I visited a distributor that leases cleaning machines to hotels, offices and airports and keeps them running with its own fitters. It wants a steam carpet cleaning robot that works at night without a driver. Volume is 200 a year.

**Work.** It takes up grit and fluff, washes the carpet, steams it at 140 °C, takes the water out again and dries the pile. It sweeps at least 500 mm wide and washes at least 350 mm.

**Size and mass.** At most 650 mm wide, 1,100 mm long and 1,150 mm high over everything, and 180 kg dry. It carries 91 kg of liquid with everything full, including at least 25 L of clean water and 20 L of dirty water.

**Energy.** 24 V on board. It runs 3 hours at 1,000 W without steam, and at least 1 hour from cold with steam on throughout.

**Travel.** 1.2 m/s between rooms, on ramps up to 5%. On the way, everything wet must hang at least 25 mm over the floor. It must stop before stairs by itself at full speed. One button must stop all motion and heating. With no power, one person must be able to push it away.

**Docking.** The station exists and meets the robot's rear. Its charging fingers touch on the centre line, plus at 643 mm and minus at 606 mm over the floor. Its filling nozzle stands 344 mm high and 17 mm left of centre, seen in the direction of travel, and pushes with up to 490 N.

**Service.** Fitters change brushes and empty the dust on site, in minutes, without taking the machine apart. Guests will bump into it, and cleaners will lean on it and splash it.

---

## What 250 kg on carpet asks for

I budget 150 kg dry. My parts sum to about 160 kg, so I calculate with 250 kg full, or 2,450 N. I rate ramps at 5.5%, a little above the brief.

- **Ramp:** slope 135 N, rolling on carpet 123 N (5% assumed), start at 0.2 m/s² 50 N. On 140 mm wheels that is 308 × 0.07 / 2 = 10.8 N m each.
- **Safe stop at 3 m/s²:** 250 × 3 × 0.07 / 2 = 26 N m each.
- **Wheel load:** about 1,200 N.
- **Docking:** 490 N, 67 mm above the floor plate that must take it.

## Fitting the cleaning line behind the wheels

The carpet meets, in order, the spray, two rollers, a litter tray, a steam shoe, a suction nozzle and drying air. This line fills the underside from just behind the wheels to the rear. Battery, boiler and electronics stand ahead of it or above the axle, with the tanks on a shelf over them.

| Choice | Taken | Weighed against it | Why it loses |
|---|---|---|---|
| Support | two driven wheels, one front caster | a further caster behind the nozzle | a 75 mm wheel trailing 28 sweeps a 131 mm circle; length becomes about 1,118 mm |
| Tanks | three side by side, lengthwise | clean ahead of waste | 25 kg moving 305 mm in 220 kg shifts the balance by 35 mm, nearly all the margin to the rear |
| Clearing the floor | the deck rises | the wheels push down | lifts 2,450 N instead of a deck of about 170 N |
| Boiler on battery | held at 2.7 L | filled to 9.5 L | water alone takes 9.5 × 4.19 × 120 / 3,600 = 1.3 kWh of 3.0 |
| Wheel seat | own spindle and bearings | wheel on the gearbox shaft | 1,200 N × 50 mm = 60 N m bends the gearbox |

## Driving, scrubbing and lifting

| Axis | Motor and reduction | Gives | Needs |
|---|---|---|---|
| Wheel | 400 W, 16:1 | 1.27 × 16 × 0.85 = 17 N m, 35 peak | 10.8 on the ramp, 26 in a safe stop |
| Roller | 120 W, 20:1, belt 1:1 | 0.38 × 20 × 0.85 = 6.46 N m, rated at 6.4 | carpet drag, to be tested |
| Side brush | 25 W, 33:1 | 0.08 × 33 × 0.7 = 1.8 N m | to be tested |
| Deck lift | self-locking screw | 750 N | about 170 N |

On the ramp about 175 N of pull remains for brush and nozzle drag. Each spindle runs in two 6005 bearings. The 6.35 mm wheel bracket sees 1,200 × 46.8 = 56 N m; across its bore (61 mm net) that is 137 MPa at rest, against 235 for S235; jolts and side forces still have to be added.

A 15 mm toothed belt drives each roller. A jam at 13 N m pulls it with 13 / 0.027 = 480 N.

The deck hangs on two 12.7 mm rods in plastic bushes with 0.3 mm of play, so the rods need not be quite parallel. It rises 40 mm. A sill can lift it off the actuator, until a shoulder screw's head stops it or, near the top of the lift, two rubber buffers. At work the actuator lowers it until the rollers draw their set current, which also follows their wear.

## Water, steam and suction

Steam at 140 °C means 2.6 bar; the relief valve opens at 3 bar. The boiler shell sees 0.3 × 249.4 / (2 × 2.28) = 16 MPa. Its flat ends, 7.94 mm thick, see up to 92 MPa in the middle if the welds do not clamp them (1.24 × 0.3 × 124.7² / 7.94²). The ports raise this locally, so a pressure test decides. The low water level stands 25 mm over the heater, which keeps it wet on a ramp and in usual stops. Sloshing after a safe stop at 3 m/s² can bare one end for a moment, so the load board must hold the heater off until the water settles.

The turbine pulls up to 12 kPa on the waste tank: 0.012 × 610 × 343 = 2.5 kN on each side. Hence its 7 mm wall, deep flutes and three ties from side to side. The other tanks have 5 mm walls.

## Pieces for 200 robots a year

| Pieces | Material | Process | What it asks of the shape |
|---|---|---|---|
| Lid, end shells, rear band, bumper | ABS, 4 and 6 mm | vacuum forming, routing | round edges, leaning lid walls |
| Side panels, side skirts, door | ABS sheet | laser, bent warm; skirts routed at their edges | one shallow bow |
| Pods, plinth, ducts | PA12 | powder printing | no draft needed |
| Cups, lugs, cradles | ABS | filament printing | broad faces to bond |
| Belt covers, brush guards; basket | ABS; PP | injection moulding | 1° draft |
| Frame | S235, 2.28 to 12.7 mm | laser, folding, welding, powder coat | open seams for the torch |
| Deck hood; side plates | 5052; 6061 | laser, with folds in the hood | bend reliefs |
| Nozzles, cowl, litter tray | 6063-T6 | extrusion, milling | constant section |
| Tanks, dust bin | HDPE | rotational moulding | round corners, even wall |
| Boiler, jet bars | stainless 304 | cutting, rolling, welding | thick ports for threads |
| Spindles; roller shafts | C45; stainless 303 | turning, milled keyways | steps from one axis |

Motors, rollers, caster, battery, actuator, turbine, dryer, pumps, valves, sensors and computer are bought.

## Stopping, bumping and being pushed

The slanted cliff sensors see the floor 580 mm ahead of the caster. From 1.39 m/s the robot needs 139 mm in the 0.1 s of delay and 322 mm of braking, 461 in all.

The bumper gives 12 mm. That is enough only from 0.1 m/s, so lidars, cameras and sonars must slow the robot near obstacles. Their computer can fail, and 250 kg at full speed breaks bones: a safety laser scanner must call the safe stop through the safety relay, which needs more inputs for it. Its place and field have to be worked out.

The stop button acts through a safety relay on drives, pumps, valves and heaters. A knob behind the door pulls both wheel brakes off by Bowden cables.

## Cables and hoses across moving joints

Roller motor leads and the steam hose swing in free bows across the lift, and the air hoses stretch. Lid leads loop past the hinges, and the charging leads hang in a loop at the door. Rubber grommets line the openings in the rear floor through which hoses and leads move. The tank shelf is a pan with a drain, which leads spills past the electrics.

## Building and servicing

1. Weld and coat the frame; fit wheel drives, side brush drives, caster and spray bar.
2. Build the deck on a bench, push its rods up through their guides, then fit actuator and yoke.
3. Fit turbine, pumps, boiler, battery and switchgear.
4. Slide in the electronics tray and shelf from the front; lower the tanks and strap them.
5. Fit bumper, front shell, lid, door, sides and rear shell.

A roller draws out sideways behind a plate with three screws. A side brush has one screw. The litter tray slides out after one knurled screw, and the dust bin leaves through the door.

## Check against the brief

- **Size:** met, 582 × 987 × 1,037 mm over brush tips, contacts and lidar.
- **Dry mass:** about 160 kg by estimate; whether the larger battery, the scanner and the brush lifts stay within the 20 kg left is to be weighed.
- **Liquid, 91 kg:** met as a load; the vessels hold about 31 + 25 + 22 + 12 = 90 L. Of the tanks' 790 N the front shelf rib takes 560 N, which bends it to about 28 MPa; 6061 bears 115 even beside a weld.
- **Clean and dirty water:** met, 31 and 25 L brimful, about 29 and 22 L up to the float valve and the level switch.
- **Widths:** met, 582 mm swept and 400 mm washed.
- **3 hours at 1,000 W:** energy met only by a new battery, drained fully: 24 × 125 = 3,000 Wh. I expect 830 W. An aged one misses it, so a larger battery must go in, sized by its maker's ageing figures; it costs room and mass.
- **1 hour with steam:** energy met by estimate. Heating takes 0.55 kWh, and (3.0 − 0.55) / 1.9 kW = 1.3 h with a new battery. Below 0.55 + 1.9 = 2.45 kWh, 82% of new, it misses, so the larger battery must cover this too.
- **Steam at 140 °C:** met in the boiler, at 2.6 bar. Past the jets it cools to 128 °C or less, so the distributor must say where the 140 °C counts; its answer isn't in yet.
- **Grit, fluff, washing, steaming, taking the water out and drying:** to be tested on carpet.
- **Speed:** met, 190 rpm gives 1.39 m/s.
- **Ramp:** torque met, balance to be tested.
- **Wet parts clear of the floor:** met by the cleaning deck on the flat, 30 mm under the nozzle at the bottom of its float; missed at the foot of a 5% ramp, where the nozzle, 481 mm behind the axle, keeps 30 − 481 × 0.05 = 6 mm, so the deck must rise 19 mm more, with a longer actuator and more room under the rear floor; missed by the side brushes, which stay down. They run ahead of the spray, but reach (582 − 400) / 2 = 91 mm into the lane washed before and get damp, so they must lift too.
- **Stop before stairs:** distance met forward; backing, at up to 0.1 m/s, only the rear camera watches, so rear cliff sensors must be added; the grip it needs, a friction of about 0.5 and more with the axle further back, to be tested.
- **Stop button:** met by the circuit; to be tested.
- **Pushing without power:** brake release provided; effort to be tested with the deck down, where its screw stays without power.
- **Docking:** positions met. The port bracket sees 490 × 67 / 672 mm³ = 49 MPa and the 4.76 mm floor under it 490 × 67 / 378 = 87 MPa, both under the 235 MPa of their steel.
- **Service:** access met, times to be tested.
- **Bumps, leaning and splashes:** leaning missed, as 2,450 × 0.04 / 0.5 = 196 N on the rear edge tips the robot; bumps at speed missed, as only a computer that can fail slows the robot near people; light bumps and splashes to be tested.
- **200 a year:** processes chosen for it; not costed.

One thing I don't accept: the balance lies only about 40 mm ahead of the axle. A hard pull on the lid's grip sets the robot back on its nozzle, and starts and usual stops are held to 0.5 m/s². The drive wheels must move back; how far has to be worked out for pulling and leaning, with tanks full and empty, and it costs them grip in a safe stop. The spray bar stands only 35 mm behind the tyres, so it and the deck may have to move too, within the 113 mm of length that the brief leaves.

Trade-offs to put to the distributor, who hasn't answered yet: the waste tank holds less than the clean tank, so it can end a run first. Four spray jets pass 0.8 L a minute at 3 bar, so full spraying uses up the 27 L above the clean tank's outlet in 34 minutes, and the robot must go back to the station for water well before its battery is flat. A flap valve gives the turbine either to the dust nozzle or to the suction nozzle, so fluff needs a dry pass of its own.

## Next

The model below still lacks all of this, and can't be released before all six are in it.

1. Set the axle further back.
2. Place and wire the scanner.
3. Find room for the larger battery.
4. Make the side brushes lift.
5. Raise the deck higher.
6. Add rear cliff sensors.

design.py (build123d, millimetres) builds the pieces and their assembly, and ends with product, the parts list, where each made piece names the folder of its shop programs. Its other words: bodies: what moves as one, the first standing still; joins: how the copies of a body hold; joints: a tree, each at 0 in the pose drawn; stops: copies that meet at the end of a range; loops: pins that close a linkage; couples: gears, screws, belts and cables; followers: pushed along until they touch; rolls: how it runs on the floor; springs: their two ends; cables: drawn only; order: each copy with the way it comes from, and how far; show: about six seconds of the product at work; along: threaded on before the wire is fixed; carries: the load of its use; yearly: how many are made in a year; spec: the ratings, loads, sizes and flows of such a product; drives: what moves each axis; tools: tool points with their payload. Part 1 of 6:

FILE: design.py
"""Steam carpet cleaning robot: x to its right, y forward, z up."""
import functools
import math

from build123d import *


ADD, CUT, KEEP = Mode.ADD, Mode.SUBTRACT, Mode.INTERSECT
LOW = (Align.CENTER, Align.CENTER, Align.MIN)
X, Y, Z = Vector(1, 0, 0), Vector(0, 1, 0), Vector(0, 0, 1)
SIDES = (1, -1)  # right, left

# Stock sheet and plate
T1, T2, T3, T5, T6, T8, T13 = 1.52, 2.28, 3.04, 4.76, 6.35, 7.94, 12.7
EDGE_BREAK = 0.3  # cut edges that a hand meets are broken by so much: small pieces in the tumbler, large ones by a chamfer mill
CLEAR = {3: 3.4, 4: 4.5, 5: 5.5, 6: 6.6, 8: 9}  # clearance holes, ISO 273 medium
CLINCH = {4: 5.4, 5: 6.4}  # holes for self-clinching nuts
G18, G14, G12 = (9.728, 0.907), (13.157, 1.337), (20.955, 1.814)  # pipe threads, ISO 228: diameter, pitch

# Shell: a plan of four bows with round corners
REAR, FRONT, HALF_WIDTH, WAIST_Y = -452, 481, 253, 60
REAR_BOW, FRONT_BOW, SIDE_BOW = 1900, 1000, 11000
REAR_CORNER, FRONT_CORNER = 60, 78
SKIN, SKIRT, SEAM, BOND, LAP = 4, 6, 1, 0.2, 14  # walls of shells and skirts, width of a seam, glue line, lap of a skirt
REAR_SEAM_Y, FRONT_SEAM_Y = -292, 387
LID_SEAM = [(-470, 874), (-400, 875), (-292, 879), (-160, 883), (-60, 878), (160, 854), (313, 832), (387, 820), (440, 814), (500, 810)]  # y, z
SKIRT_LINE = [(-470, 336), (-440, 337), (-390, 346), (-292, 373), (-220, 393), (-160, 401), (-80, 396), (140, 369), (313, 347), (387, 338), (450, 330), (500, 328)]  # y, z
BAND_FOOT, SKIRT_FOOT, BUMPER_FOOT, REAR_FOOT, FRONT_FOOT = 266, 64, 109, 318, 332
ARCH_Y, ARCH_R, TOE_R = -100, 80, 30
CASTER_NOTCH = (136, 121)  # width, top
CHANNEL_X, CHANNEL_W, CHANNEL_FLOOR_Y, CHANNEL_TOP, CHANNEL_MOUTH, MOUTH_W = 159, 58, -402, 785, (336, 384), 66
REAR_POCKET, FRONT_POCKET = (120, 700, 825, 42), (118, 622, 732, 36)  # width, foot, top, depth
PORT_X, PORT_Z, PORT_OPENING = -17, 344, (100, 41)
CONTACT_Z, CONTACT, CONTACT_PITCH, CONTACT_THREAD = (643, 606), (102, 21, 11), 60, 8.3
POST_D, POST_L, POST_COLLAR = 8, 4.35, 2  # terminal posts of the contacts
FRONT_CAMERA_Z, SONAR_X, SONAR_Z, SONAR_D, SONAR_HOLE = 473, 142, 347, 20, 20.5
CAMERA, SIDE_CAMERA, CAMERA_PITCH, CRADLE_WALL = (90, 20, 20), (68, 19, 12), 45, 3  # length, height, depth
FRONT_LIGHT, REAR_LIGHT, LIGHT_W, LIGHT_L = (45, 549), (-52, 589), 12, 322  # angle on the corner, height of the middle
DOOR_Y, DOOR_TOP, DOOR_R = -47, 687, 45
SPEAKER_AT, DOOR_VENT_AT, SOCKET_AT, LATCH_AT, PIN_HOLE_AT = (287, 665), (67, 343), (246, 324), (333, 462), (-283, 604)  # y, z
SOCKET, LATCH, LATCH_Z, LATCH_REACH = (52, 28), (30, 116), 421, 36
DOOR_HINGE_X, DOOR_HINGE_Z, DOOR_HINGE_H, DOOR_LEAF_X = -260, (135, 415, 610), 26, -239
DOOR_BOSS, DOOR_EAR, DOOR_BUFFER_AT, DOOR_BUFFER = (16, 8), 2, (376, 500), (16, 13)
POD_AT, POD_TILT, POD_L, POD_LEAD = (-397, 734), 36, 135, (-361, 779)  # foot of its ridge (y, z), lean, length, place of its lead
POD_SECTION = [(216, -22), (247, -22), (262, -12), (270, 0), (256, 26), (238, 36), (216, 36)]  # x, distance ahead of the ridge
CUP, CUP_RECESS, CUP_FLOOR = 17, 13.4, 2.5
CUP_RIM = {"Short cup": 246, "Middle cup": 248.3, "Long cup": 252, "Skirt cup": 257}
CUPS = {"Rear shell": [("Short cup", s, -319, 604) for s in SIDES], "Rear band": [("Long cup", s, -317, 286) for s in SIDES],  # kind, side, y, z
        "Right panel": [("Long cup", 1, -39, 507), ("Middle cup", 1, 364, 716)],
        "Right skirt": [("Long cup", 1, -261, 286), ("Skirt cup", 1, -70, 144), ("Long cup", 1, 351, 291)],
        "Left panel": [("Long cup", -1, -81, 695), ("Long cup", -1, -81, 416), ("Middle cup", -1, 368, 760)],
        "Left skirt": [("Long cup", -1, -261, 286), ("Skirt cup", -1, -70, 144)]}
SHELL_LUGS = [(376, 620), (376, 420)]  # the front shell hangs on four lugs (y, z)
POCKET_WINDOW, POD_BROW = (86, 16), (51, 5, 20, 1.5)  # the brow: its place along the pod's camera face, length, width, height
PANEL_SPACER, PANEL_HOOK_Z, PANEL_PAD, PANEL_PADS = 11, 850, (24, 16.2), [(WAIST_Y - 110, 845), (WAIST_Y + 110, 830)]  # they hold the top and rear edges of the side panels
MAGNET = (15, 3)

# Bumper. It floats on four pins in slots and on two springs, so that either corner, its top or its foot can give way by itself
BUMPER_INSET, BUMPER_GAP = 3.7, 1.5  # its ends stand inside the skirts' faces, and its top under the front shell's foot
BUMP_STROKE, BUMP_ROOM, REBATE_X, REBATE_L = 12, 13, 251.6, 17  # stroke to the buffers, room behind it, and the skirts' rebates that its ends slide into
BUMP_PIN_AT, BUMP_PIN, BUMP_SLOT_W, GLIDE, INSERT = (139, 446), (8, 10), 8.3, (8.4, 16, 1.6), (7, 12)
BUMP_X, BUMP_Z, BUMP_PITCH, BUMP_BUFFER, BUMP_SEAT = 154, 192, 20, (20, 30), 4  # switch, spring and buffer stand one over the other
LUG_X, LUG_WEB_Y, LUG_BOSS, EAR_FRONT = (127, 165), 462, (9, 18), 455

# Lid: y, crown height, shoulder x, shoulder height, height of the facet at x = 260
LID_ROWS = [(-470, 872, 212, 864, 846), (-440, 894, 206, 887, 866), (-404, 920, 194, 913, 880), (-341, 956, 170, 951, 886), (-283, 976, 146, 972, 893),
            (-213, 990, 124, 987, 902), (-160, 997, 115, 995, 910), (-132, 998, 114, 996, 915), (-110, 998, 116, 996, 909), (-79, 997, 120, 995, 902), (11, 978, 141, 975, 889), (147, 945, 173, 939, 868),
            (266, 911, 201, 902, 847), (347, 882, 218, 871, 830), (401, 859, 226, 846, 823), (440, 841, 230, 828, 811), (500, 812, 232, 799, 785)]
LID_EDGE_X, LID_BLEND = 260, 9
FORMED_R, LID_DRAFT = 8, 1.1  # the formed sheet rounds the edges of rim and recesses, and the lid's wall leans
GRIP_Y, GRIP, GRIP_FLOOR = -335, (248, 76), 912
HINGE_X, HINGE_Y, HINGE_Z, HINGE_L, HINGE_D, LEAF = 102, -452, 875, 42, 8, 3
HINGE_SCREW_Y, HINGE_SCREW_DX = (-424, -408), 14
LIDAR_Y, LIDAR_TOP, DOME_D, PLINTH_TOP, PLINTH_D, LIDAR_BODY, LIDAR_PITCH = -171, 1037, 48, 1010, 104, 65, 48
BARREL_D, BARREL_Y, BARREL_Z, BARREL_LEAD_Y = 26, -286, 988, -258
BUTTONS, BUTTON_D = {"Stop button": (-154, -407), "Mode knob": (150, -407), "Start button": (-147, -337)}, 22  # IEC 60947 22 mm panel devices
BUTTON_GASKET, GASKETED, GASKET_SQUEEZE = (44, 3), ("Stop button", "Mode knob"), 0.3
BUTTON_SEAL, PANEL_NUT_H, LID_SAG = (30, 1.5), 4, 0.45  # seal under the start button's head; the lid curves by so much over a nut
STAY_X, STAY_FOOT, STAY_TOP, STAY_EYE = 220.5, (-90, 848), (-330, 885), 16
LID_OPEN, STRIKER_Z = 80, 849

# Frame. Base plate and bulkhead bring the caster's load to the walls, and their weight keeps the caster down against the overhanging deck
WALL_X, WALL_Y, WALL_FOOT = 229, (-405, 412), 268
WALL_OUT, BETWEEN_X = WALL_X + T3, WALL_X - 0.5  # shelf, tray and straps go in with this play, and their flanges spring to the walls
BASE_Z, FLOOR_Z, STEP_Y, BULKHEAD_Y, TRAY_Z, SHELF_TOP, BEAM_TOP = 112, 272, -88, 390, 380, 482, 870
BASE_TOP, FLOOR_TOP, TRAY_TOP = BASE_Z + T8, FLOOR_Z + T5, TRAY_Z + T2
FLOOR_REAR, FLOOR_CORNER_X = REAR + 22, 195  # the rear floor's corners are cut off inside the shell's
BAR, BAR_Y, BAR_Z, ARCH_PLATE_X = 12.7, -254.5, 233, 254
SHELF_Y, RIB_Y, RIB, RIB_WALL = (-208, 418), (-105, 191), 25.4, 1.6
SHELF_RIM, SHELF_DRAIN_AT, SHELF_DRAIN = 22, (-75, -143), (7.94, 1, 20)  # diameter, wall and length of the drain
TRAY_Y, TRAY_SCREW_Y, TRAY_FLANGE = (200, 410), (220, 375), 22

# Wheels and caster
WHEEL_Y, WHEEL_D, WHEEL_X, RIM_D = 45, 140, (198, 246), 116  # the wheels and the lowered deck stand on one floor
WHEEL_Z = WHEEL_D / 2
BRACKET_X, DRIVE_PCD, DRIVE_PILOT = 172, 70, 47
WHEEL_BEARING, WHEEL_BEARING_X = (25, 47, 12), (181, 203)  # 6005
SEAL_OVERSIZE = 0.3  # of rubber-cased shaft seals, ISO 6194
CASTER_Y, CASTER_D, CASTER_TRAIL, CASTER_HOLES = 452, 75, 28, (60, 40)
CLIFF_AT, SCANNER_AT = (80, 440), (-30, 345)
CLIFF_DIP, CLIFF_TOE, STEM = 9, 12, (12, 1)  # each beam meets the floor 580 ahead of the caster, in its wheel's track
RELEASE_AT, RELEASE_LEVER = (155, 140), (30, 56)  # knob behind the door (y, z), and the lever on each brake (x, height over the axle)

# Side brushes
BRUSH_X, BRUSH_Y, BRUSH_D, GUARD_D, GUARD_Z, BRUSH_PCD, TUFTS = 194, 427, 194, 102, (45, 96), 36, 60
GUARD_WALL, DRAFT = 3, 1  # the moulded guards and covers taper by this many degrees
BRUSH_TURN, BRUSH_MOTOR_D = 30, 36  # each motor stands with a gap between its three lugs toward the bumper's corner
HUB_AF, HUB_Z, HUB_SCREW_Z = 19.05, (38, 92), 80

# Deck
DECK_X, DECK_Y, DECK_TOP, DECK_FOOT, HOOD_LIP, HOOD_REAR_LIP, HOOD_FLANGE = 212, (-350, -95), 124, 8, 20, 40, 24
DECK_IN = DECK_X - T6
MOTOR_Y, ROLLER_DY, ROLLER_D, ROLLER_L, BELT_CENTRES = -190, 47, 86, 400, 140
ROLLER_Z = ROLLER_D / 2
MOTOR_Z = ROLLER_Z + math.sqrt(BELT_CENTRES ** 2 - ROLLER_DY ** 2)
BELT_LEAN = math.degrees(math.asin(ROLLER_DY / BELT_CENTRES))
PULLEY_D, PULLEY_TEETH, PULLEY_X, BELT_W, BELT_TAKE_UP = 52.97, 34, 239, 15, 1.5  # GT 5M
PULLEY_W, PULLEY_FLANGE = BELT_W + 1, (58, 1)  # width between the flanges; diameter and thickness of a flange
PULLEY_END = PULLEY_X + PULLEY_W / 2 + PULLEY_FLANGE[1]  # pulleys and shafts end flush
MOTOR_WASHER = (9, 1)  # captive on each motor screw, it bridges the slot
ROLLER_BEARING, ROLLER_SEAL_D, DOG_AF, MOTOR_PCD, BLOCK_PCD = (12, 28, 8), 24, 15.875, 52, 48  # 6001
COVER_W, COVER_X, COVER_SCREWS, COVER_FLOOR, COVER_WALL = 70, 252, (37, 81), 3, 2.5
COVER_ROOT = COVER_WALL / 2  # radius at the roots of the screw wells
IDLER_BLOCK, IDLER_PITCH, ROLLER_WAY = (44.45, 13), 32, ROLLER_D + 3  # each roller is drawn out sideways, behind its idler plate
IDLER_SCREWS = [[(-45, -28), (-44, 32), (0, 53)], [(48, -26), (-36, 41), (0, 53)]]  # right, left: they stand round the roller's way
HOOD_SCREW_Y, HOOD_SCREW_Z, UPRIGHT_HOLES = (-112, -190, -305), 109.5, (40, 210)
UPRIGHT_SLOT = (-232, 156, 32)  # y, z, length
# The carpet meets, in turn: the spray ahead of the deck, the rollers, the litter tray under the dust nozzle, the steam shoe, the suction nozzle and the drying air
SPRAY_BAR, SPRAY_WALL, BAR_END, BAR_SCREW, JET_X, INLET_X = 19.05, 3, 25.4, 7, (-150, -50, 50, 150), -110
SPRAY_Y, SPRAY_Z = -70, BASE_Z - SPRAY_BAR / 2  # from 80 over the floor each fan is 134 wide
STEAM_Y, STEAM_Z, STEAM_LIP, STEAM_PIPE = -333, 48, (390, 14, 50), (7.94, 1, 20)  # length, foot and top of a lip; diameter, wall and bend of the pipe
PIPE_Z, PIPE_END, PIPE_HOLE = 105, (-112, 144), 8.1
DUST_Y, DUST_W, DUST_CAP_SCREWS = -301, 36, [(-312.5, 52), (-312.5, 72)]
LITTER_Z, LITTER_END_X, LITTER_WAY_Z, LITTER_SCREW = (12, 34), 202, 45.2, (-296, 56)  # foot and crest of the tray, its right end, the top of its way through the left plate, its screw (y, z)
JET_D = 0.5  # four of them pass 0.4 g/s of steam at 2.6 bar, which takes 1000 W
STUB_AT, STUB_D, DUST_PORT, DUST_SPIGOT = (-147, -292), 25.4, (45, 92), 14
AIR_Z, AIR_FLANGE, AIR_SCREW_X = 80, (56, 32, 8), 21  # the duct from the stub to the cowl
ROD_X, ROD_Y, ROD_D = 58, -274, 12.7
YOKE_Z, ACTUATOR_Y, LIFT, DROP, SHOULDER, GUIDE_Z, BUSH = 415, -240, 40, 10, (8, 25), (-14, 115), (15, 20)
DECK_FLOAT = SHOULDER[1] - T6
DECK_BUFFER, DECK_BUFFER_Y = (20, 8), -230  # under the rear floor, one over each side plate

# Parallel keys, DIN 6885 B: width, length, middle along the shaft, radius of the shaft, depth in the shaft and in the hub
KEYS = {"Motor key": (5, 14, 161, 7, 3, 2.3), "Wheel key": (6, 14, 231.5, 10, 3.5, 2.8), "Pulley key": (4, 16, PULLEY_X + 0.5, 6, 2.5, 1.8)}

# Suction nozzle
NOZZLE_Y, NOZZLE_TOP, NOZZLE_X, PIN_Z, PIN_D, PIN_X, FLOAT = -436.5, 66, 238.4, 73, 8, 268, 10
NOZZLE_SECTION = [(-15, 66), (-15, 34), (-10.5, 22), (-3.5, 11), (-3.5, 0), (5.5, 0), (14, 6), (14, 8), (7, 12), (15, 34), (15, 66)]  # y from its middle, z; a toe at 35 degrees lifts it over seams
COWL_X, COWL_W, COWL_Z, COWL_WALL, COWL_FRONT = 242, 49, (46, 102), 3, 6
SLOT_PLATE_H, PIN_SLOT_W, CAP_PLUG = 36, 9, (5, 28)
COWL_LIPS, COWL_LIP_H = (15.4, 16.7), 9  # front and rear; the drying air leaves by the 1.7 slot between the rear lip and the nozzle
NOZZLE_GUIDE, GLIDE_PAD, COLLAR_T = (39.6, 17, 3), (40, 1.5), 6  # diameter, height and floor of a guide; length and thickness of a pad
ELBOW_NECK = (29, 112, 128)  # the elbow is oval inside the cowl, so that the drying air passes it: width, top, and end of the blend
ARM_Z, ARM_Y, ARM_PITCH, ARM_SCREW_X = 76, -332, 22, 195
SPRING_X, SPRING_Y, ELBOW_D, ELBOW_Z, ELBOW_R, ELBOW_SCREW_X = 212, (COWL_WALL - COWL_FRONT) / 2, 40, 192, 42, 30

# Tanks, boiler and bin
TANK_Y, TANK_TOP, TANK_WALL, TANK_R, STRAP_Y, FLUTE_Y, GROOVE = (-200, 410), 825, 5, 10, (-150, 280), (-7, 137), 4
SHELF_SCREW_Y = (*STRAP_Y, FLUTE_Y[1])  # their nuts stand in the tanks' grooves
TANKS = {"Clean tank": (-139, 170, TANK_WALL), "Waste tank": (24, 150, 7), "Detergent tank": (163, 122, TANK_WALL)}  # middle, width, wall: 31, 25 and 22 litres
WASTE_FLUTES, TIE_Y, TIE_D = ((-7, 65), 8), (-95, 165, 345), (36, 24)  # deeper flutes, and ties from side to side, bear the suction
NECK_D, NECK_BORE, NECK_H, NECK_Y, PAD_T, PAD_FREE = 76, 58, 24, 190, 8, 12
TANK_PORTS = {"Tank outlet": (22, [("Clean tank", -159, 514), ("Waste tank", 58, 514)]),  # hole in the rear wall; tank, x, z
              "Tank tail": (10, [("Clean tank", -80, 510), ("Detergent tank", 195, 510)]), "Float valve": (22, [("Clean tank", -80, 800)]),
              "Level switch": (16, [("Clean tank", -120, 560), ("Waste tank", 50, 780), ("Detergent tank", 190, 560), ("Clean tank", -160, 790)])}
HATCH, HATCH_Y, HATCH_BOSS = (92, 268), 65, 10
BOILER_AT, BOILER_D, BOILER_Z, BOILER_H, BOILER_FEET, PORT_CIRCLE = (45, 55), 254, 140, 246, 292, 150  # 12 litres
BOILER_TOP = BOILER_Z + 2 * T8 + BOILER_H
BOILER_FITTINGS = ["Relief valve", "Pressure sensor", "Level probe", "Thermal cut-out", "Check valve", "Steam valve"]
HEATER_TURN, HEATER_Z, HEATER, HEATER_BOSS = 27, 22, (16, 190), (31.75, 122, 140)  # it lies over the floor; diameter, inner and outer end of its boss
HEATER_COVER = 25  # water over the heater at the low level, which keeps it wet on a slope and while braking
# On the battery the pump holds the low level, and the heater is off while the long rod stays dry. The boiler is filled to the high level only on the dock, whose charger heats it
BOILER_LEVELS = (HEATER_Z + HEATER[0] / 2 + HEATER_COVER, 194)
SEALS, SPOT_FACE = {G14: (13.74, 20.57, 2), G12: (21.54, 28.58, 2.5)}, (24, 0.4)  # bonded seals, ISO 1179: bore, outside, thickness
DRAIN_AT, BLOW_OFF_AT, LAGGING = (-55, 62), [(185, -45), (-150, -48)], (10, 8)
BIN_X, BIN_Y, BIN_Z, BIN_HATCH, BIN_WALL, BIN_SILL = (-228, -100), (-28, 176), (160, 402), (116, 192, 7), 5, 4  # its top is open: the full bag, 3.6 litres, lifts out with the cover
BIN_LATCH_Y, BIN_LATCH_SCREWS, BIN_TRIM, LATCH_INSERT = 56, (-57, -48), 3, (5, 5)  # the bin is moulded higher by its trim, and routed down to a flat rim
BATTERY_Y, BATTERY = 295, (330, 180, 222)
HOSE_D, DUCT_D, HOSE_Y, HOSE_Z, HOSE_END_Y = 38, 32, -424, (360, 761), -378
HOSE_BORE, TAIL_D, BARB_D = 25.4, 26.4, 27.6  # 1 inch hose, stretched over spigot and cap; the barb passes the M30 nut
LINE_D, CLAMP_Y = 19, (-392, -382)  # all tails of the 3/4 inch drain lines inside

# Bought units on the rear floor, the tray and the bulkhead: middle and size
FLOOR_UNITS = {"Feed pump": ((-140, -135), (126, 70, 68)), "Valve block": ((-145, -206), (96, 46, 66)), "Dosing pump": ((-66, -357), (40, 46, 50)),
               "Drain pump": ((98, -328), (44, 52, 84)), "Dryer": (STUB_AT, (96, 80, 96))}
TRAY_UNITS = {"Computer": ((-135, 350), (150, 110, 48)), "Wheel driver": ((-135, 250), (150, 76, 32)), "Brush driver": ((152, 365), (116, 76, 30)),
              "Converter": ((155, 287), (74, 60, 30)), "Heater switch": ((155, 230), (64, 42, 24))}
BOARDS = {"Control board": ((15, 365), (100, 70)), "Load board": ((25, 265), (120, 90))}
PANEL_UNITS = {"Charge diodes": ((88, 244), (72, 34, 26)), "Fuse block": ((-50, 185), (144, 48, 40)), "Isolator": ((95, 190), (56, 56, 48)), "Safety relay": ((126, 305), (56, 46, 30))}
BATTERY_FUSE = ((62, 170), (64, 30, 22))  # on the battery's end, behind the door
SOCKETS = {"Computer": 13, "Wheel driver": 7, "Brush driver": 7, "Converter": 3, "Heater switch": 5, "Charge diodes": 6, "Safety relay": 5}
SECOND_ROW = {"Safety relay": 5, "Charge diodes": 1}  # further sockets
FUSE_WAYS, FUSE_ROWS = 9, (11, 29)
PLUG_PITCH, PLUG_EDGE, PLUG_ROWS = 12, 8, {"Control board": 7, "Load board": 8}  # two rows of JST headers on each board
CONTACTOR_X, CONTACTOR_Z, CONTACTOR = (-110, -30, 50), 305, (46, 46, 52)
EAR, EAR_T, STANDOFF, BOARD_T, BOARD_EDGE = 12, 3, 10, 1.6, 5
TURBINE_AT, TURBINE_D, TURBINE_TOP, TURBINE_FEET, DUCT_Z = (140, -172), 136, 405, 156, 430
STRAINER_AT, DUST_HOLE = (156, -281), (DUST_PORT[0], -376)
FLOOR_WAYS = {"Hose grommet": ((0, -324), (50, 78, 25)), "Duct grommet": (DUST_HOLE, (44, 44, 20)), "Cable grommet": ((0, -125), (110, 44, 15))}  # middle; width, length and corner of the opening
BASE_WAY, BASE_WINDOW = ((197, 240), (36, 70, 15)), ((35, 55), (170, 190, 25))


def block(x, y, z, mode=ADD, r=0, about=Axis.Z):
    """A block between pairs of coordinates, with its edges along one axis rounded."""
    solid = Solid.make_box(*(abs(b - a) for a, b in (x, y, z)), Plane((min(x), min(y), min(z))))
    add(solid.fillet(r, solid.edges().filter_by(about)) if r else solid, mode=mode)


def rounds(places, way, d, length, mode=ADD):
    """Round bosses or holes that start at each of the places."""
    add([Solid.make_cylinder(d / 2, length, Plane(at, z_dir=way)) for at in places], mode=mode)


def holes(places, way, d, depth):
    rounds(places, way, d, depth, CUT)


def side_plane(x):
    """Sketches on it are in (y, z), and it extrudes toward +x."""
    return Plane.YZ.offset(x)


def end_plane(y):
    """Sketches on it are in (x, z), and it extrudes toward -y."""
    return Plane.XZ.offset(-y)


def outline(points, plane=Plane.XY):
    """A face through corners (u, v) or (u, v, radius)."""
    face = Face(Wire.make_polygon([p[:2] for p in points]))
    for p in points:
        if len(p) > 2 and p[2]:
            face = face.fillet_2d(p[2], [face.vertices().sort_by_distance((p[0], p[1], 0))[0]])
    return plane * (face if face.normal_at().Z > 0 else -face)


def pad(u, v, w, h, r, plane=Plane.XY):
    """A rectangle with round corners about (u, v); with r at half its height or width it is a slot."""
    with BuildSketch() as s:
        with Locations((u, v)):
            if 2 * r < min(w, h):
                RectangleRounded(w, h, r)
            else:
                SlotOverall(max(w, h), min(w, h), rotation=0 if w > h else 90)
    return plane * s.face()


def turned(profile, mode=ADD, plane=Plane.XY):
    """Revolves corners (r, z) about the plane's normal."""
    add(plane * Solid.revolve(outline(profile, Plane.XZ), 360, Axis.Z), mode=mode)


def along(rows, y):
    """The row at y, on curves that pass through the given rows and never overshoot them."""
    k = min(max(sum(r[0] <= y for r in rows) - 1, 0), len(rows) - 2)
    rate = lambda i, j: (rows[i + 1][j] - rows[i][j]) / (rows[i + 1][0] - rows[i][0])

    def slope(i, j):
        p, q = rate(max(i - 1, 0), j), rate(min(i, len(rows) - 2), j)
        return 2 * p * q / (p + q) if p * q > 0 else 0

    h = rows[k + 1][0] - rows[k][0]
    t = (y - rows[k][0]) / h
    return [(1 + 2 * t) * (1 - t) ** 2 * rows[k][j] + t * (1 - t) ** 2 * h * slope(k, j) + t * t * (3 - 2 * t) * rows[k + 1][j] + t * t * (t - 1) * h * slope(k + 1, j)
            for j in range(1, len(rows[0]))]


def rise(rows, y):
    """How fast each column of the rows changes at y."""
    return [b - a for a, b in zip(along(rows, y - 0.5), along(rows, y + 0.5))]


def strip(points, t, plane):
    """The section of bent sheet: t thick to the left of a line through the corners, with inner radius t."""
    line = [Vector(*p) for p in points]
    ways = [(b - a).normalized() for a, b in zip(line, line[1:])]
    near, far = [], []
    for p, a, b in zip(line, [ways[0], *ways], [*ways, ways[-1]]):
        q, turn = p + Z.cross(a + b) * (t / (1 + a.dot(b))), a.cross(b).Z
        near.append((p.X, p.Y, (2 * t if turn > 0 else t) * (abs(turn) > 0.01)))
        far.append((q.X, q.Y, (t if turn > 0 else 2 * t) * (abs(turn) > 0.01)))
    return outline(near + far[::-1], plane)


def hexagon(across_flats, z0, z1, mode=ADD):
    r = across_flats / math.sqrt(3)
    extrude(outline([p[:2] for p in circle_of(6, 2 * r)], Plane.XY.offset(z0)), z1 - z0, dir=Z, mode=mode)


def circle_of(count, d, z=0, start=0, about=(0, 0)):
    """Places evenly spaced on a circle of diameter d."""
    return [(about[0] + d / 2 * math.cos(a), about[1] + d / 2 * math.sin(a), z) for a in (math.radians(start + 360 * k / count) for k in range(count))]


def corners_of(w, h, z=0, about=(0, 0)):
    return [(about[0] + a * w / 2, about[1] + b * h / 2, z) for a in SIDES for b in SIDES]


def aim(place, way, across=None):
    """The location at a place whose z points along way."""
    return Location(Plane(place, x_dir=across, z_dir=way))


def point(location, *local):
    return (location * Pos(*local)).position


def way_of(location, local=Z):
    return point(location, *local) - location.position


def pipe(corners, r, d, mode=ADD):
    """A round bar of diameter d along a line through the corners, bent to radius r."""
    with BuildLine() as line:
        FilletPolyline(*corners, radius=r)
    path = line.wire()
    add(Solid.sweep(Face(Wire.make_circle(d / 2, Plane(corners[0], z_dir=Vector(corners[1]) - Vector(corners[0])))), path), mode=mode)


# ---------------------------------------------------------------- Where the sub-assemblies stand
WHEELS = [aim((0, WHEEL_Y, WHEEL_Z), s * X, s * Y) for s in SIDES]  # z runs outward along the axle from the robot's middle
BRUSHES = [Pos(s * BRUSH_X, BRUSH_Y, 0) * Rot(0, 0, -90 - s * BRUSH_TURN) for s in SIDES]
HALVES = [Pos(0, MOTOR_Y, 0) * Rot(0, 0, turn) for turn in (0, 180)]  # the left roller drive is the right one turned about the deck's middle
MOTORS = [half * aim((0, 0, MOTOR_Z), X, Y) for half in HALVES]
DRIVEN = [half * aim((0, ROLLER_DY, ROLLER_Z), X, Y) for half in HALVES]  # front roller, rear roller
IDLERS = [half * aim((0, -ROLLER_DY, ROLLER_Z), X, Y) for half in HALVES]  # rear roller, front roller
BELTS = [driven * Rot(0, 0, BELT_LEAN) for driven in DRIVEN]
BOILER = Pos(*BOILER_AT, 0)
BULKHEAD = Plane((0, BULKHEAD_Y + T13, 0), x_dir=-X, z_dir=Y)


# ---------------------------------------------------------------- Shells
@functools.cache
def plan(out=0, inset=0):
    """The shell's outline seen from above, grown by out, with its sides drawn in by inset."""
    with BuildSketch() as s:
        with Locations((0, REAR + REAR_BOW)):
            Circle(REAR_BOW + out)
        for place, r in ((Pos(0, FRONT - FRONT_BOW), FRONT_BOW), (Pos(HALF_WIDTH - inset - SIDE_BOW, WAIST_Y) * Rot(0, 0, 90), SIDE_BOW), (Pos(SIDE_BOW - HALF_WIDTH + inset, WAIST_Y), SIDE_BOW)):
            with Locations(place):
                Circle(r + out, mode=KEEP)
        fillet(s.vertices().sort_by(Axis.Y)[:2], REAR_CORNER + out)
        fillet(s.vertices().sort_by(Axis.Y)[-2:], FRONT_CORNER + out)
    return s.face()


def side_x(y, out=0):
    return HALF_WIDTH - SIDE_BOW + math.sqrt((SIDE_BOW + out) ** 2 - (y - WAIST_Y) ** 2)


def front_y(x, out=0):
    return FRONT - FRONT_BOW + math.sqrt((FRONT_BOW + out) ** 2 - x * x)


def column(out, z0=0, z1=1100, inset=0):
    return Solid.extrude(Pos(0, 0, z0) * plan(out, inset), (0, 0, z1 - z0))


def wall(inner, outer, x, y, z, inset=0):
    """The part of the upright wall between two outlines that lies in a box."""
    extrude(Pos(0, 0, z[0]) * plan(outer, inset), z[1] - z[0], dir=Z)
    add(column(inner, inset=inset), mode=CUT)
    block(x, y, z, KEEP)


def line_of(rows, lift=0):
    return Edge.make_spline([(y, along(rows, y)[0] + lift) for y in range(rows[0][0], rows[-1][0] + 1, 10)])


def beside(rows, lift, to):
    """All that lies between a line of the side view and the height to."""
    line = line_of(rows, lift)
    a, b = line @ 0, line @ 1
    face = Face(Wire([line, *Wire.make_polygon([b, (b.X, to), (a.X, to), a], close=False).edges()]))
    return Solid.extrude(side_plane(-300) * face, (600, 0, 0))


def pocket(size, face_y, inward, grow):
    """A camera pocket: a ramp that runs in and up to a roof that looks down and out."""
    width, foot, top, depth = size
    roof, ramp = roof_plane(size, face_y, inward), Plane((0, face_y, foot), z_dir=(0, -inward * (top - depth / 2 - foot), depth))
    with BuildPart() as p:
        with BuildSketch(end_plane(face_y - inward * 10)):
            with Locations((0, (foot + top) / 2)):
                Rectangle(width + 2 * grow + 3, 260)
        extrude(amount=70, dir=inward * Y, taper=8)
        split(bisect_by=roof.offset(-grow))
        split(bisect_by=ramp.offset(-grow))
        fillet([e for e in p.edges() if abs(e.center().Y - face_y + inward * 10) > 0.1], 5 + grow)
    return p.part


def roof_plane(size, face_y, inward):
    width, foot, top, depth = size
    return Plane((0, face_y + inward * depth / 2, top - depth / 4), x_dir=X, z_dir=(0, -inward, -2))


def channels(grow):
    """The two upright channels in which the drain hoses stand."""
    with BuildPart() as p:
        for s in SIDES:
            extrude(pad(s * CHANNEL_X, CHANNEL_TOP - 300, CHANNEL_W + 2 * grow + 2, 602 + 2 * grow, 26 + grow, end_plane(REAR - 6)), CHANNEL_FLOOR_Y - REAR + 6 + grow, dir=Y, taper=3)
        fillet(p.edges().group_by(Axis.Y)[-1], 8 + grow)
    return p.part


def recessed(body, recesses, radius):
    """The body less the recesses, with the edges at which they break through rounded."""
    with BuildPart() as p:
        add(body)
        add(recesses, mode=CUT)
        foot, skin = body.bounding_box().min.Z, body.shell()
        fillet([e for e in p.edges(Select.NEW) if (e @ 0.5).Z > foot + 0.1 and skin.distance_to(e @ 0.5) < 0.01], radius)
    return p.part


def rear_body(out, foot, edge=FORMED_R):
    return recessed(column(out, foot, 950), [*channels(-out).solids(), pocket(REAR_POCKET, REAR, 1, -out).solid()], edge + out)


def front_body(out, foot):
    return recessed(column(out, foot, 950), [pocket(FRONT_POCKET, FRONT, -1, -out).solid()], FORMED_R + out)


def lid_section(y, down):
    """The lid's outline across the robot at y: a crowned top, and a facet to each side. down: the depth under the outer face."""
    (crown, x, z, edge), (d_crown, d_x, d_z, d_edge) = along(LID_ROWS, y), rise(LID_ROWS, y)
    sag, fall = (crown - z) / x ** 2, (z - edge) / (LID_EDGE_X - x)
    top_drop = down * math.hypot(1, d_crown)
    facet_drop = down * math.hypot(1, fall, (d_z + fall * d_x + d_edge) / 2)
    x -= (facet_drop - top_drop) / (fall - 2 * sag * x)
    top = lambda u: Vector(u, y, crown - top_drop - sag * u * u)
    facet = lambda u: Vector(u, y, edge - facet_drop + fall * (LID_EDGE_X - abs(u)))
    a, b, c = x - LID_BLEND, x + LID_BLEND, LID_EDGE_X
    edges = [Edge.make_line(facet(-c), facet(-b)), Edge.make_bezier(facet(-b), top(-x), top(-a)), Edge.make_bezier(top(-a), top(0) + Z * sag * a * a, top(a)),
             Edge.make_bezier(top(a), top(x), facet(b)), Edge.make_line(facet(b), facet(c))]
    return Wire([*edges, *Wire.make_polygon([facet(c), (c, y, 700), (-c, y, 700), facet(-c)], close=False).edges()])


@functools.cache
def crown(down=0):
    first, last = LID_ROWS[0][0], LID_ROWS[-1][0]
    return Solid.make_loft([lid_section(first + (last - first) * k / 54, down) for k in range(55)])


def on_lid(x, y, down=0):
    """The plane that touches the lid's top at (x, y)."""
    def height(u, v):
        top, shoulder, z, _ = along(LID_ROWS, v)
        return top - (top - z) * (u / shoulder) ** 2
    normal = Vector(height(x - 0.5, y) - height(x + 0.5, y), height(x, y - 0.5) - height(x, y + 0.5), 1).normalized()
    return Plane((x, y, height(x, y)), x_dir=Y.cross(normal), z_dir=normal).offset(-down)


def lid_body(down, edge=FORMED_R):
    flare = 90 * math.tan(math.radians(LID_DRAFT))
    wall_body = Solid.extrude_taper(Pos(0, 0, 760) * plan(flare - down), (0, 0, 260), LID_DRAFT)
    with BuildPart() as grip:
        extrude(pad(0, GRIP_Y, GRIP[0] - 12 + 2 * down, GRIP[1] - 12 + 2 * down, 26 + down, Plane.XY.offset(GRIP_FLOOR - down)), 90, taper=-5)
        fillet(grip.edges().group_by(Axis.Z)[0], 6 + down)
    with BuildPart() as p:
        add(wall_body)
        add(crown(down), mode=KEEP)
        skin = wall_body.shell()
        fillet([e for e in p.edges() if min((e @ 0).Z, (e @ 1).Z) > 761 and skin.distance_to(e @ 0.5) < 0.01], edge - down)
    return recessed(p.solid(), [grip.solid()], FORMED_R - down)


def make_lid():
    with BuildPart() as p:
        add(lid_body(0))
        add(lid_body(SKIN), mode=CUT)
        add(beside(LID_SEAM, SEAM, 700), mode=CUT)
        for s in SIDES:
            block((s * HINGE_X - HINGE_L / 2 - 2, s * HINGE_X + HINGE_L / 2 + 2), (REAR - 10, REAR + 14), (HINGE_Z - 9, HINGE_Z + 5), CUT)
        extrude(lidar_window(), -60, mode=CUT)
        holes([(0, BARREL_LEAD_Y, PLINTH_TOP)], -Z, 13, 50)
        for x, y in BUTTONS.values():
            holes([on_lid(x, y, -5).origin], -on_lid(x, y).z_dir, BUTTON_D + 0.5, 14)
    return p.part


def lidar_window():
    return pad(0, LIDAR_Y, LIDAR_BODY + 7, LIDAR_BODY + 7, 10, Plane.XY.offset(PLINTH_TOP))


def pocket_window(size, face_y, inward):
    """The camera's window, square through the pocket's roof; it is drawn on the roof's inner face."""
    return pad(0, 0, *POCKET_WINDOW, 8, roof_plane(size, face_y, inward).offset(-SKIN))


def rear_windows():
    at, (low, high) = end_plane(REAR - 10), CHANNEL_MOUTH
    return [pad(PORT_X, PORT_Z - 8, PORT_OPENING[0], PORT_OPENING[1] + 16, 7, at),
            *(pad(s * CHANNEL_X, (low + high) / 2, MOUTH_W, high - low, 8, at) for s in SIDES),
            *(pad(s * HINGE_X, HINGE_Z + 5, HINGE_L + 4, 20, 3.2, at) for s in SIDES)]


def cup_windows(piece, plane, side):
    return [pad(y, z, CUP + 0.6, CUP + 0.2, 5, plane) for _, s, y, z in CUPS.get(piece, []) if s == side]


def light_seat(light, side):
    """The plane that touches a corner of the shell at the middle of its light strip."""
    angle, z = light
    corner = [e for e in plan().edges() if e.radius < 100 and e.center().X > 0 and e.center().Y * angle > 0][0]
    out = Vector(math.cos(math.radians(angle)), math.sin(math.radians(angle)))
    place = corner.arc_center + out * corner.radius
    return Plane((side * place.X, place.Y, z), x_dir=side * Z, z_dir=(side * out.X, out.Y, 0))


def sonar_seat(side):
    x = side * SONAR_X
    return Plane((x, front_y(x), SONAR_Z), z_dir=(x, front_y(x) - FRONT + FRONT_BOW, 0))


def make_rear_shell():
    with BuildPart() as p:
        add(rear_body(0, REAR_FOOT))
        add(rear_body(-SKIN, REAR_FOOT - 20), mode=CUT)
        block((-300, 300), (REAR - 20, REAR_SEAM_Y - SEAM / 2), (REAR_FOOT, 900), KEEP)
        add(beside(LID_SEAM, 0, 1000), mode=CUT)
        for face in rear_windows():
            extrude(face, 70, dir=Y, mode=CUT)
        extrude(pocket_window(REAR_POCKET, REAR, 1), SKIN + 0.5, both=True, mode=CUT)
        holes([(s * CONTACT_PITCH / 2, REAR - 5, z) for s in SIDES for z in CONTACT_Z], Y, POST_D + 0.5, 15)
        for s in SIDES:
            extrude(cup_windows("Rear shell", side_plane(s * 260), s)[0], 25, dir=-s * X, mode=CUT)
            holes([(s * 260, *POD_LEAD)], -s * X, 14, 25)
            holes([light_seat(REAR_LIGHT, s).offset(2).origin], -light_seat(REAR_LIGHT, s).z_dir, 6, 10)
    return p.part


def front_window():
    return pad(0, FRONT_CAMERA_Z, CAMERA[0] + 1, CAMERA[1] + 1, 11, end_plane(FRONT + 10))


def make_front_shell():
    with BuildPart() as p:
        add(front_body(0, FRONT_FOOT))
        add(front_body(-SKIN, FRONT_FOOT - 20), mode=CUT)
        block((-300, 300), (FRONT_SEAM_Y + SEAM / 2, FRONT + 20), (FRONT_FOOT, 900), KEEP)
        add([beside(LID_SEAM, 0, 1000), beside(SKIRT_LINE, BUMPER_GAP, 0)], mode=CUT)
        extrude(front_window(), 60, dir=-Y, mode=CUT)
        extrude(pocket_window(FRONT_POCKET, FRONT, -1), SKIN + 0.5, both=True, mode=CUT)
        for s in SIDES:
            for seat, d in ((light_seat(FRONT_LIGHT, s), 6), (sonar_seat(s), SONAR_HOLE)):
                holes([seat.offset(2).origin], -seat.z_dir, d, 10)
    return p.part


def vent(at, rings, pitch):
    """Places of the holes of a six-sided perforated patch."""
    return [(at[0] + pitch * (i + j / 2), at[1] + pitch * j * math.sqrt(3) / 2) for i in range(-rings, rings + 1) for j in range(-rings, rings + 1) if abs(i + j) <= rings]


def door_gap(grow):
    """The door's outline in the side view, grown by grow."""
    return outline([(DOOR_Y - grow, 0), (FRONT, 0), (FRONT, DOOR_TOP + grow), (DOOR_Y - grow, DOOR_TOP + grow, DOOR_R + grow)])

def bumper_way(foot, top, plane=Plane.XY):
    """The room in the side view that the bumper's end slides into."""
    return pad(FRONT_SEAM_Y, (foot + top) / 2, 2 * REBATE_L, top - foot, 5, plane)


def skirt_rebate(side):
    return bumper_way(BUMPER_FOOT - 6, along(SKIRT_LINE, FRONT_SEAM_Y)[0] + 12, side_plane(side * REBATE_X))


@functools.cache
def side_view(piece):
    """The outline of a side panel or skirt in (y, z), with its openings."""
    skirt = "skirt" in piece
    top, foot = (line_of(SKIRT_LINE), None) if skirt else (line_of(LID_SEAM), line_of(SKIRT_LINE, -LAP))
    under = lambda line: Face(Wire([line, *Wire.make_polygon([line @ 1, ((line @ 1).X, 0), ((line @ 0).X, 0), line @ 0], close=False).edges()]))
    y0, y1 = REAR_SEAM_Y + SEAM / 2, FRONT_SEAM_Y - SEAM / 2
    with BuildSketch() as s:
        add(outline([(y0, BAND_FOOT), (ARCH_Y, BAND_FOOT, ARCH_R), (ARCH_Y, SKIRT_FOOT, TOE_R), (y1, SKIRT_FOOT), (y1, 950), (y0, 950)]))
        add(under(top), mode=KEEP)
        if foot:
            add(under(foot), mode=CUT)
            add(bumper_way(0, along(SKIRT_LINE, FRONT_SEAM_Y)[0] + BUMPER_GAP), mode=CUT)
        if piece.startswith("Door"):
            add(door_gap(-SEAM / 2), mode=KEEP)
        if piece.startswith("Left"):
            add(door_gap(SEAM / 2), mode=CUT)
        if not piece.startswith("Right"):
            add([pad(DOOR_Y, z, 9, DOOR_HINGE_H + 4, 3.2) for z in DOOR_HINGE_Z], mode=CUT)
        openings = {"Door panel": [pad(*LATCH_AT, LATCH[0] + 0.5, LATCH[1] + 0.5, 5)], "Door skirt": [pad(*SOCKET_AT, SOCKET[0] + 0.5, SOCKET[1] + 0.5, 4)]}
        add(openings.get(piece) or cup_windows(piece, Plane.XY, 1 if piece.startswith("Right") else -1), mode=CUT)
    return s.face()


SIDE_HOLES = {"Right panel": [(3.5, vent(SPEAKER_AT, 5, 6)), (7, [PIN_HOLE_AT])], "Left panel": [(7, [PIN_HOLE_AT])], "Door skirt": [(3.5, vent(DOOR_VENT_AT, 3, 6.3))]}


def bevel(path, lean):
    """What the bevel along a skirt's top edge takes away. path: places on the shell's outline with the way outward; lean: its fall for a slope of the edge."""
    sections = []
    for place, out, slope in path:
        top, fall = along(SKIRT_LINE, place.Y)[0], lean(slope)
        corner = lambda reach, z: place + out * (reach + BOND + 1) + Z * (top + z)
        sections.append(Wire.make_polygon([corner(-2, 2 * fall), corner(8, -8 * fall), corner(8, 4)]))
    return Solid.make_loft(sections)


def side_piece(piece):
    side, skirt = 1 if piece.startswith("Right") else -1, "skirt" in piece
    with BuildPart() as p:
        wall(*((BOND, BOND + SKIRT) if skirt else (-SKIN, 0)), (0, side * 300), (REAR_SEAM_Y - 5, FRONT_SEAM_Y + 5), (0, 950))
        extrude(side_plane(0) * side_view(piece), 300, dir=side * X, mode=KEEP)
        for d, places in SIDE_HOLES.get(piece, []):
            holes([(0, *place) for place in places], side * X, d, 300)
        if skirt:
            stations = range(REAR_SEAM_Y - 36, FRONT_SEAM_Y + 40, 14)
            add(bevel([(Vector(side * side_x(y), y), side * X, rise(SKIRT_LINE, y)[0]) for y in stations], lambda m: math.hypot(1, m)), mode=CUT)
        if piece in ("Right skirt", "Door skirt"):
            extrude(skirt_rebate(side), SKIRT, dir=-side * X, mode=CUT)
    return p.part


def make_right_panel():
    return side_piece("Right panel")


def make_left_panel():
    return side_piece("Left panel")


def make_door_panel():
    return side_piece("Door panel")


def make_right_skirt():
    return side_piece("Right skirt")


def make_left_skirt():
    return side_piece("Left skirt")


def make_door_skirt():
    return side_piece("Door skirt")


def round_the_end(y0, y1, out=0, step=10, inset=0):
    """Places along the outline that lie between y0 and y1, each with the way outward and the way onward."""
    ring = plan(out, inset).outer_wire()
    count = round(ring.length / step)
    stations = [(ring @ (k / count), ring % (k / count)) for k in range(count)]
    kept = sorted(((p, t) for p, t in stations if y0 <= p.Y <= y1), key=lambda s: math.atan2(s[0].X, abs(s[0].Y)))
    return [(p, t.cross(Z) * math.copysign(1, t.cross(Z).dot(p)), t) for p, t in kept]


def end_skirt(y0, y1, foot, inset=0):
    wall(BOND, BOND + SKIRT, (-300, 300), (y0, y1), (foot, 450), inset)
    add(beside(SKIRT_LINE, 0, 1000), mode=CUT)
    path = [(p, out, rise(SKIRT_LINE, p.Y)[0] * t.Y) for p, out, t in round_the_end(y0 - 60, y1 + 60, inset=inset)]
    add(bevel(path, lambda m: math.sqrt(1 - m * m)), mode=CUT)


def make_rear_band():
    with BuildPart() as p:
        end_skirt(REAR - 20, REAR_SEAM_Y - SEAM / 2, BAND_FOOT)
        extrude(band_window(), 30, dir=Y, mode=CUT)
        for s in SIDES:
            extrude(cup_windows("Rear band", side_plane(s * 265), s)[0], 25, dir=-s * X, mode=CUT)
    return p.part


def band_window():
    return pad(PORT_X, PORT_Z, *PORT_OPENING, 7, end_plane(REAR - 15))


def make_bumper():
    with BuildPart() as p:
        end_skirt(FRONT_SEAM_Y + SEAM / 2, FRONT + 20, BUMPER_FOOT, BUMPER_INSET)
        extrude(bumper_window(), 30, dir=-Y, mode=CUT)
    return p.part


def bumper_window():
    return pad(0, CASTER_NOTCH[1] - 15, CASTER_NOTCH[0], 30, 4, end_plane(FRONT + 15))


# ---------------------------------------------------------------- Fittings of the shells
def screw_cup(rim):
    depth = rim - WALL_OUT
    with BuildPart() as p:
        extrude(pad(0, 0, CUP, CUP, 4.9), depth)
        extrude(pad(0, 0, CUP_RECESS, CUP_RECESS, 3.5, Plane.XY.offset(CUP_FLOOR)), depth, mode=CUT)
        holes([(0, 0, 0)], Z, CLEAR[5], CUP_FLOOR)
    return p.part


def make_short_cup():
    return screw_cup(CUP_RIM["Short cup"])


def make_middle_cup():
    return screw_cup(CUP_RIM["Middle cup"])


def make_long_cup():
    return screw_cup(CUP_RIM["Long cup"])


def make_skirt_cup():
    return screw_cup(CUP_RIM["Skirt cup"])


POD = Plane((0, *POD_AT), x_dir=X, z_dir=(0, math.sin(math.radians(POD_TILT)), math.cos(math.radians(POD_TILT))))


def pod_window():
    """The plane of the right pod's camera face."""
    a, b = Vector(*POD_SECTION[3]), Vector(*POD_SECTION[4])
    return Plane(POD.from_local_coords((a + b) / 2 + Z * 57), x_dir=POD.z_dir, z_dir=POD.from_local_coords((b - a).cross(Z)) - POD.origin)


def pod_body(inset):
    ridge = POD_SECTION[3][0]
    with BuildPart() as p:
        extrude(POD.offset(-30) * Face(outline(POD_SECTION).outer_wire().offset_2d(-inset, Kind.INTERSECTION)) if inset else outline(POD_SECTION, POD.offset(-30)), 230, dir=POD.z_dir)
        for place, normal in (((ridge, 0, 0), (-0.25, -0.1, 1)), ((ridge, 0, POD_L), (-0.35, 0.1, -1))):
            split(bisect_by=Plane(POD.from_local_coords(place), z_dir=POD.from_local_coords(normal) - POD.origin).offset(inset))
        if not inset:
            fillet([e for e in p.edges() if max((e @ 0).X, (e @ 1).X) > 230], 5)
    return p.part


def make_right_pod():
    with BuildPart() as p:
        add(pod_body(0))
        at, length, width, height = POD_BROW
        extrude(pad(at, 0, length, width, 2, pod_window().offset(-1)), height + 1, taper=20)
        add([pod_body(2.5), column(BOND)], mode=CUT)
        extrude(pad(0, 0, SIDE_CAMERA[0] + 0.2, SIDE_CAMERA[1] + 0.2, 10, pod_window().offset(1)), -4.5, mode=CUT)
    return p.part


def make_left_pod():
    with BuildPart() as p:
        add(mirror(make_right_pod(), Plane.YZ, mode=Mode.PRIVATE))
    return p.part


def make_side_camera():
    with BuildPart() as p:
        extrude(pad(0, 0, *SIDE_CAMERA[:2], 10), -3)
        extrude(pad(0, 0, SIDE_CAMERA[0] - 8, SIDE_CAMERA[1] - 7, 6), -SIDE_CAMERA[2])
    return p.part


def make_depth_camera():
    """Its glass lies on z = 0 and looks along -z."""
    with BuildPart() as p:
        extrude(pad(0, 0, *CAMERA[:2], 10), CAMERA[2])
        holes([(x, 0, 0) for x in (-30, -8, 8, 30)], Z, 7, 0.5)
        holes([(s * CAMERA_PITCH / 2, 0, CAMERA[2]) for s in SIDES], -Z, 3, 7)
    return p.part


def cradle(foot):
    length, height, depth = CAMERA
    extrude(pad(0, 0, length + 14, height + 7, 6, Plane.XY.offset(foot)), depth + CRADLE_WALL - foot)
    extrude(pad(0, 0, length + 1, height + 1, 11), depth, mode=CUT)
    holes([(s * CAMERA_PITCH / 2, 0, depth) for s in SIDES], Z, CLEAR[3], CRADLE_WALL)
    holes([(0, 0, depth)], Z, 12, CRADLE_WALL)


def make_camera_cradle():
    with BuildPart() as p:
        cradle(0)
    return p.part


FRONT_CAMERA = aim((0, FRONT - 1, FRONT_CAMERA_Z), -Y, X)


def make_front_cradle():
    with BuildPart() as p:
        cradle(2)
        add(FRONT_CAMERA.inverse() * column(-SKIN - 0.05), mode=KEEP)
    return p.part


def pocket_camera(size, face_y, inward):
    """Where the camera stands on the inner side of a pocket's roof."""
    roof = roof_plane(size, face_y, inward)
    return Location(roof.offset(-SKIN - 0.05).reverse())


def light_strip(light):
    seat = light_seat(light, 1)
    with BuildPart() as p:
        extrude(pad(0, 0, LIGHT_L, LIGHT_W, 6, Plane.XY.offset(-2)), 4.8)
        add(seat.location.inverse() * column(BOND), mode=CUT)
    return p.part


def make_front_light():
    return light_strip(FRONT_LIGHT)


def make_rear_light():
    return light_strip(REAR_LIGHT)


def make_sonar():
    with BuildPart() as p:
        turned([(0, -22), (SONAR_D / 2, -22), (SONAR_D / 2, 0.05), (12.5, 0.05), (12.5, 1.5), (11, 3), (0, 3)])
    return p.part


def make_sonar_nut():
    with BuildPart() as p:
        hexagon(24, 0, 4)
        holes([(0, 0, 0)], Z, SONAR_D, 4)
    return p.part


def make_terminal_post():
    """It reaches through the shell, so that the cable's lug is clamped on metal."""
    r, top = CLEAR[5] / 2, POST_L + POST_COLLAR
    with BuildPart() as p:
        turned([(r, 0), (POST_D / 2 - 0.3, 0), (POST_D / 2, 0.3), (POST_D / 2, POST_L), (7, POST_L), (7, top), (r, top)])
    return p.part


def make_contact():
    length, height, depth = CONTACT
    with BuildPart() as p:
        extrude(pad(0, 0, length, height, 11), depth)
        chamfer(p.edges().group_by(Axis.Z)[-1], 1.5)
        holes([(s * CONTACT_PITCH / 2, 0, 0) for s in SIDES], Z, 5, CONTACT_THREAD)
    return p.part


def make_speaker():
    with BuildPart() as p:
        turned([(0, 3), (28, 0.5), (28, 0), (34, 0), (34, 3), (17, 9), (17, 13), (0, 13)])
    return p.part


def make_shell_lug():
    y = SHELL_LUGS[0][0]
    with BuildPart() as p:
        block((WALL_OUT, WALL_OUT + 4), (y - 9, y + 34), (-20, 20), r=3, about=Axis.X)
        block((WALL_OUT, 260), (FRONT_SEAM_Y + 2, y + 34), (-20, 20))
        add(column(-SKIN - 0.05, -30, 30), mode=KEEP)
        holes([(WALL_OUT, y, 0)], X, CLEAR[5], 4)
    return p.part


def make_panel_spacer():
    y = PIN_HOLE_AT[0]
    with BuildPart() as p:
        block((WALL_OUT, 260), (y - 8, y + 8), (-12, 12), r=3, about=Axis.X)
        add(column(-SKIN - 0.05, -30, 30), mode=KEEP)
        holes([(WALL_OUT, y, 0)], X, CLEAR[3], 20)
        holes([(WALL_OUT + PANEL_SPACER, y, 0)], X, 6.5, 9)
    return p.part


def make_panel_hook():
    """Bonded in a side panel's upper rear corner, it bears on the wall, and its tongue lies behind the rear shell."""
    y, tongue = REAR_SEAM_Y, side_x(REAR_SEAM_Y - 10, -SKIN - 0.2)
    with BuildPart() as p:
        extrude(outline([(WALL_OUT, y + 30), (260, y + 30), (260, y + 1), (tongue, y + 1), (tongue, y - 10), (tongue - 3, y - 16), (WALL_OUT, y - 16)], Plane.XY.offset(-15)), 30)
        add(column(-SKIN - 0.05, -30, 30), mode=KEEP)
    return p.part


def make_panel_pad():
    """It bears on the wall, and its magnet keeps it there."""
    size, height = PANEL_PAD
    with BuildPart() as p:
        extrude(pad(0, 0, size, size, 4), height)
        holes([(0, 0, 0)], Z, MAGNET[0] + 0.2, MAGNET[1])
    return p.part


BULKHEAD_FRONT = BULKHEAD_Y + T13
LUG_FACE_Y, LUG_END = BULKHEAD_FRONT + BUMP_BUFFER[1] + BUMP_STROKE, BUMP_Z - BASE_TOP - GLIDE[2]
BUMP_EAR_Z = BUMP_Z + LUG_END + GLIDE[2] + 0.2
BUMP_SPRING = dict(wire=1.2, outer=14, active_coils=9, free_length=61, fitted_length=LUG_FACE_Y + BUMP_SEAT - BULKHEAD_FRONT)  # 14 N at rest and 26 at the buffer
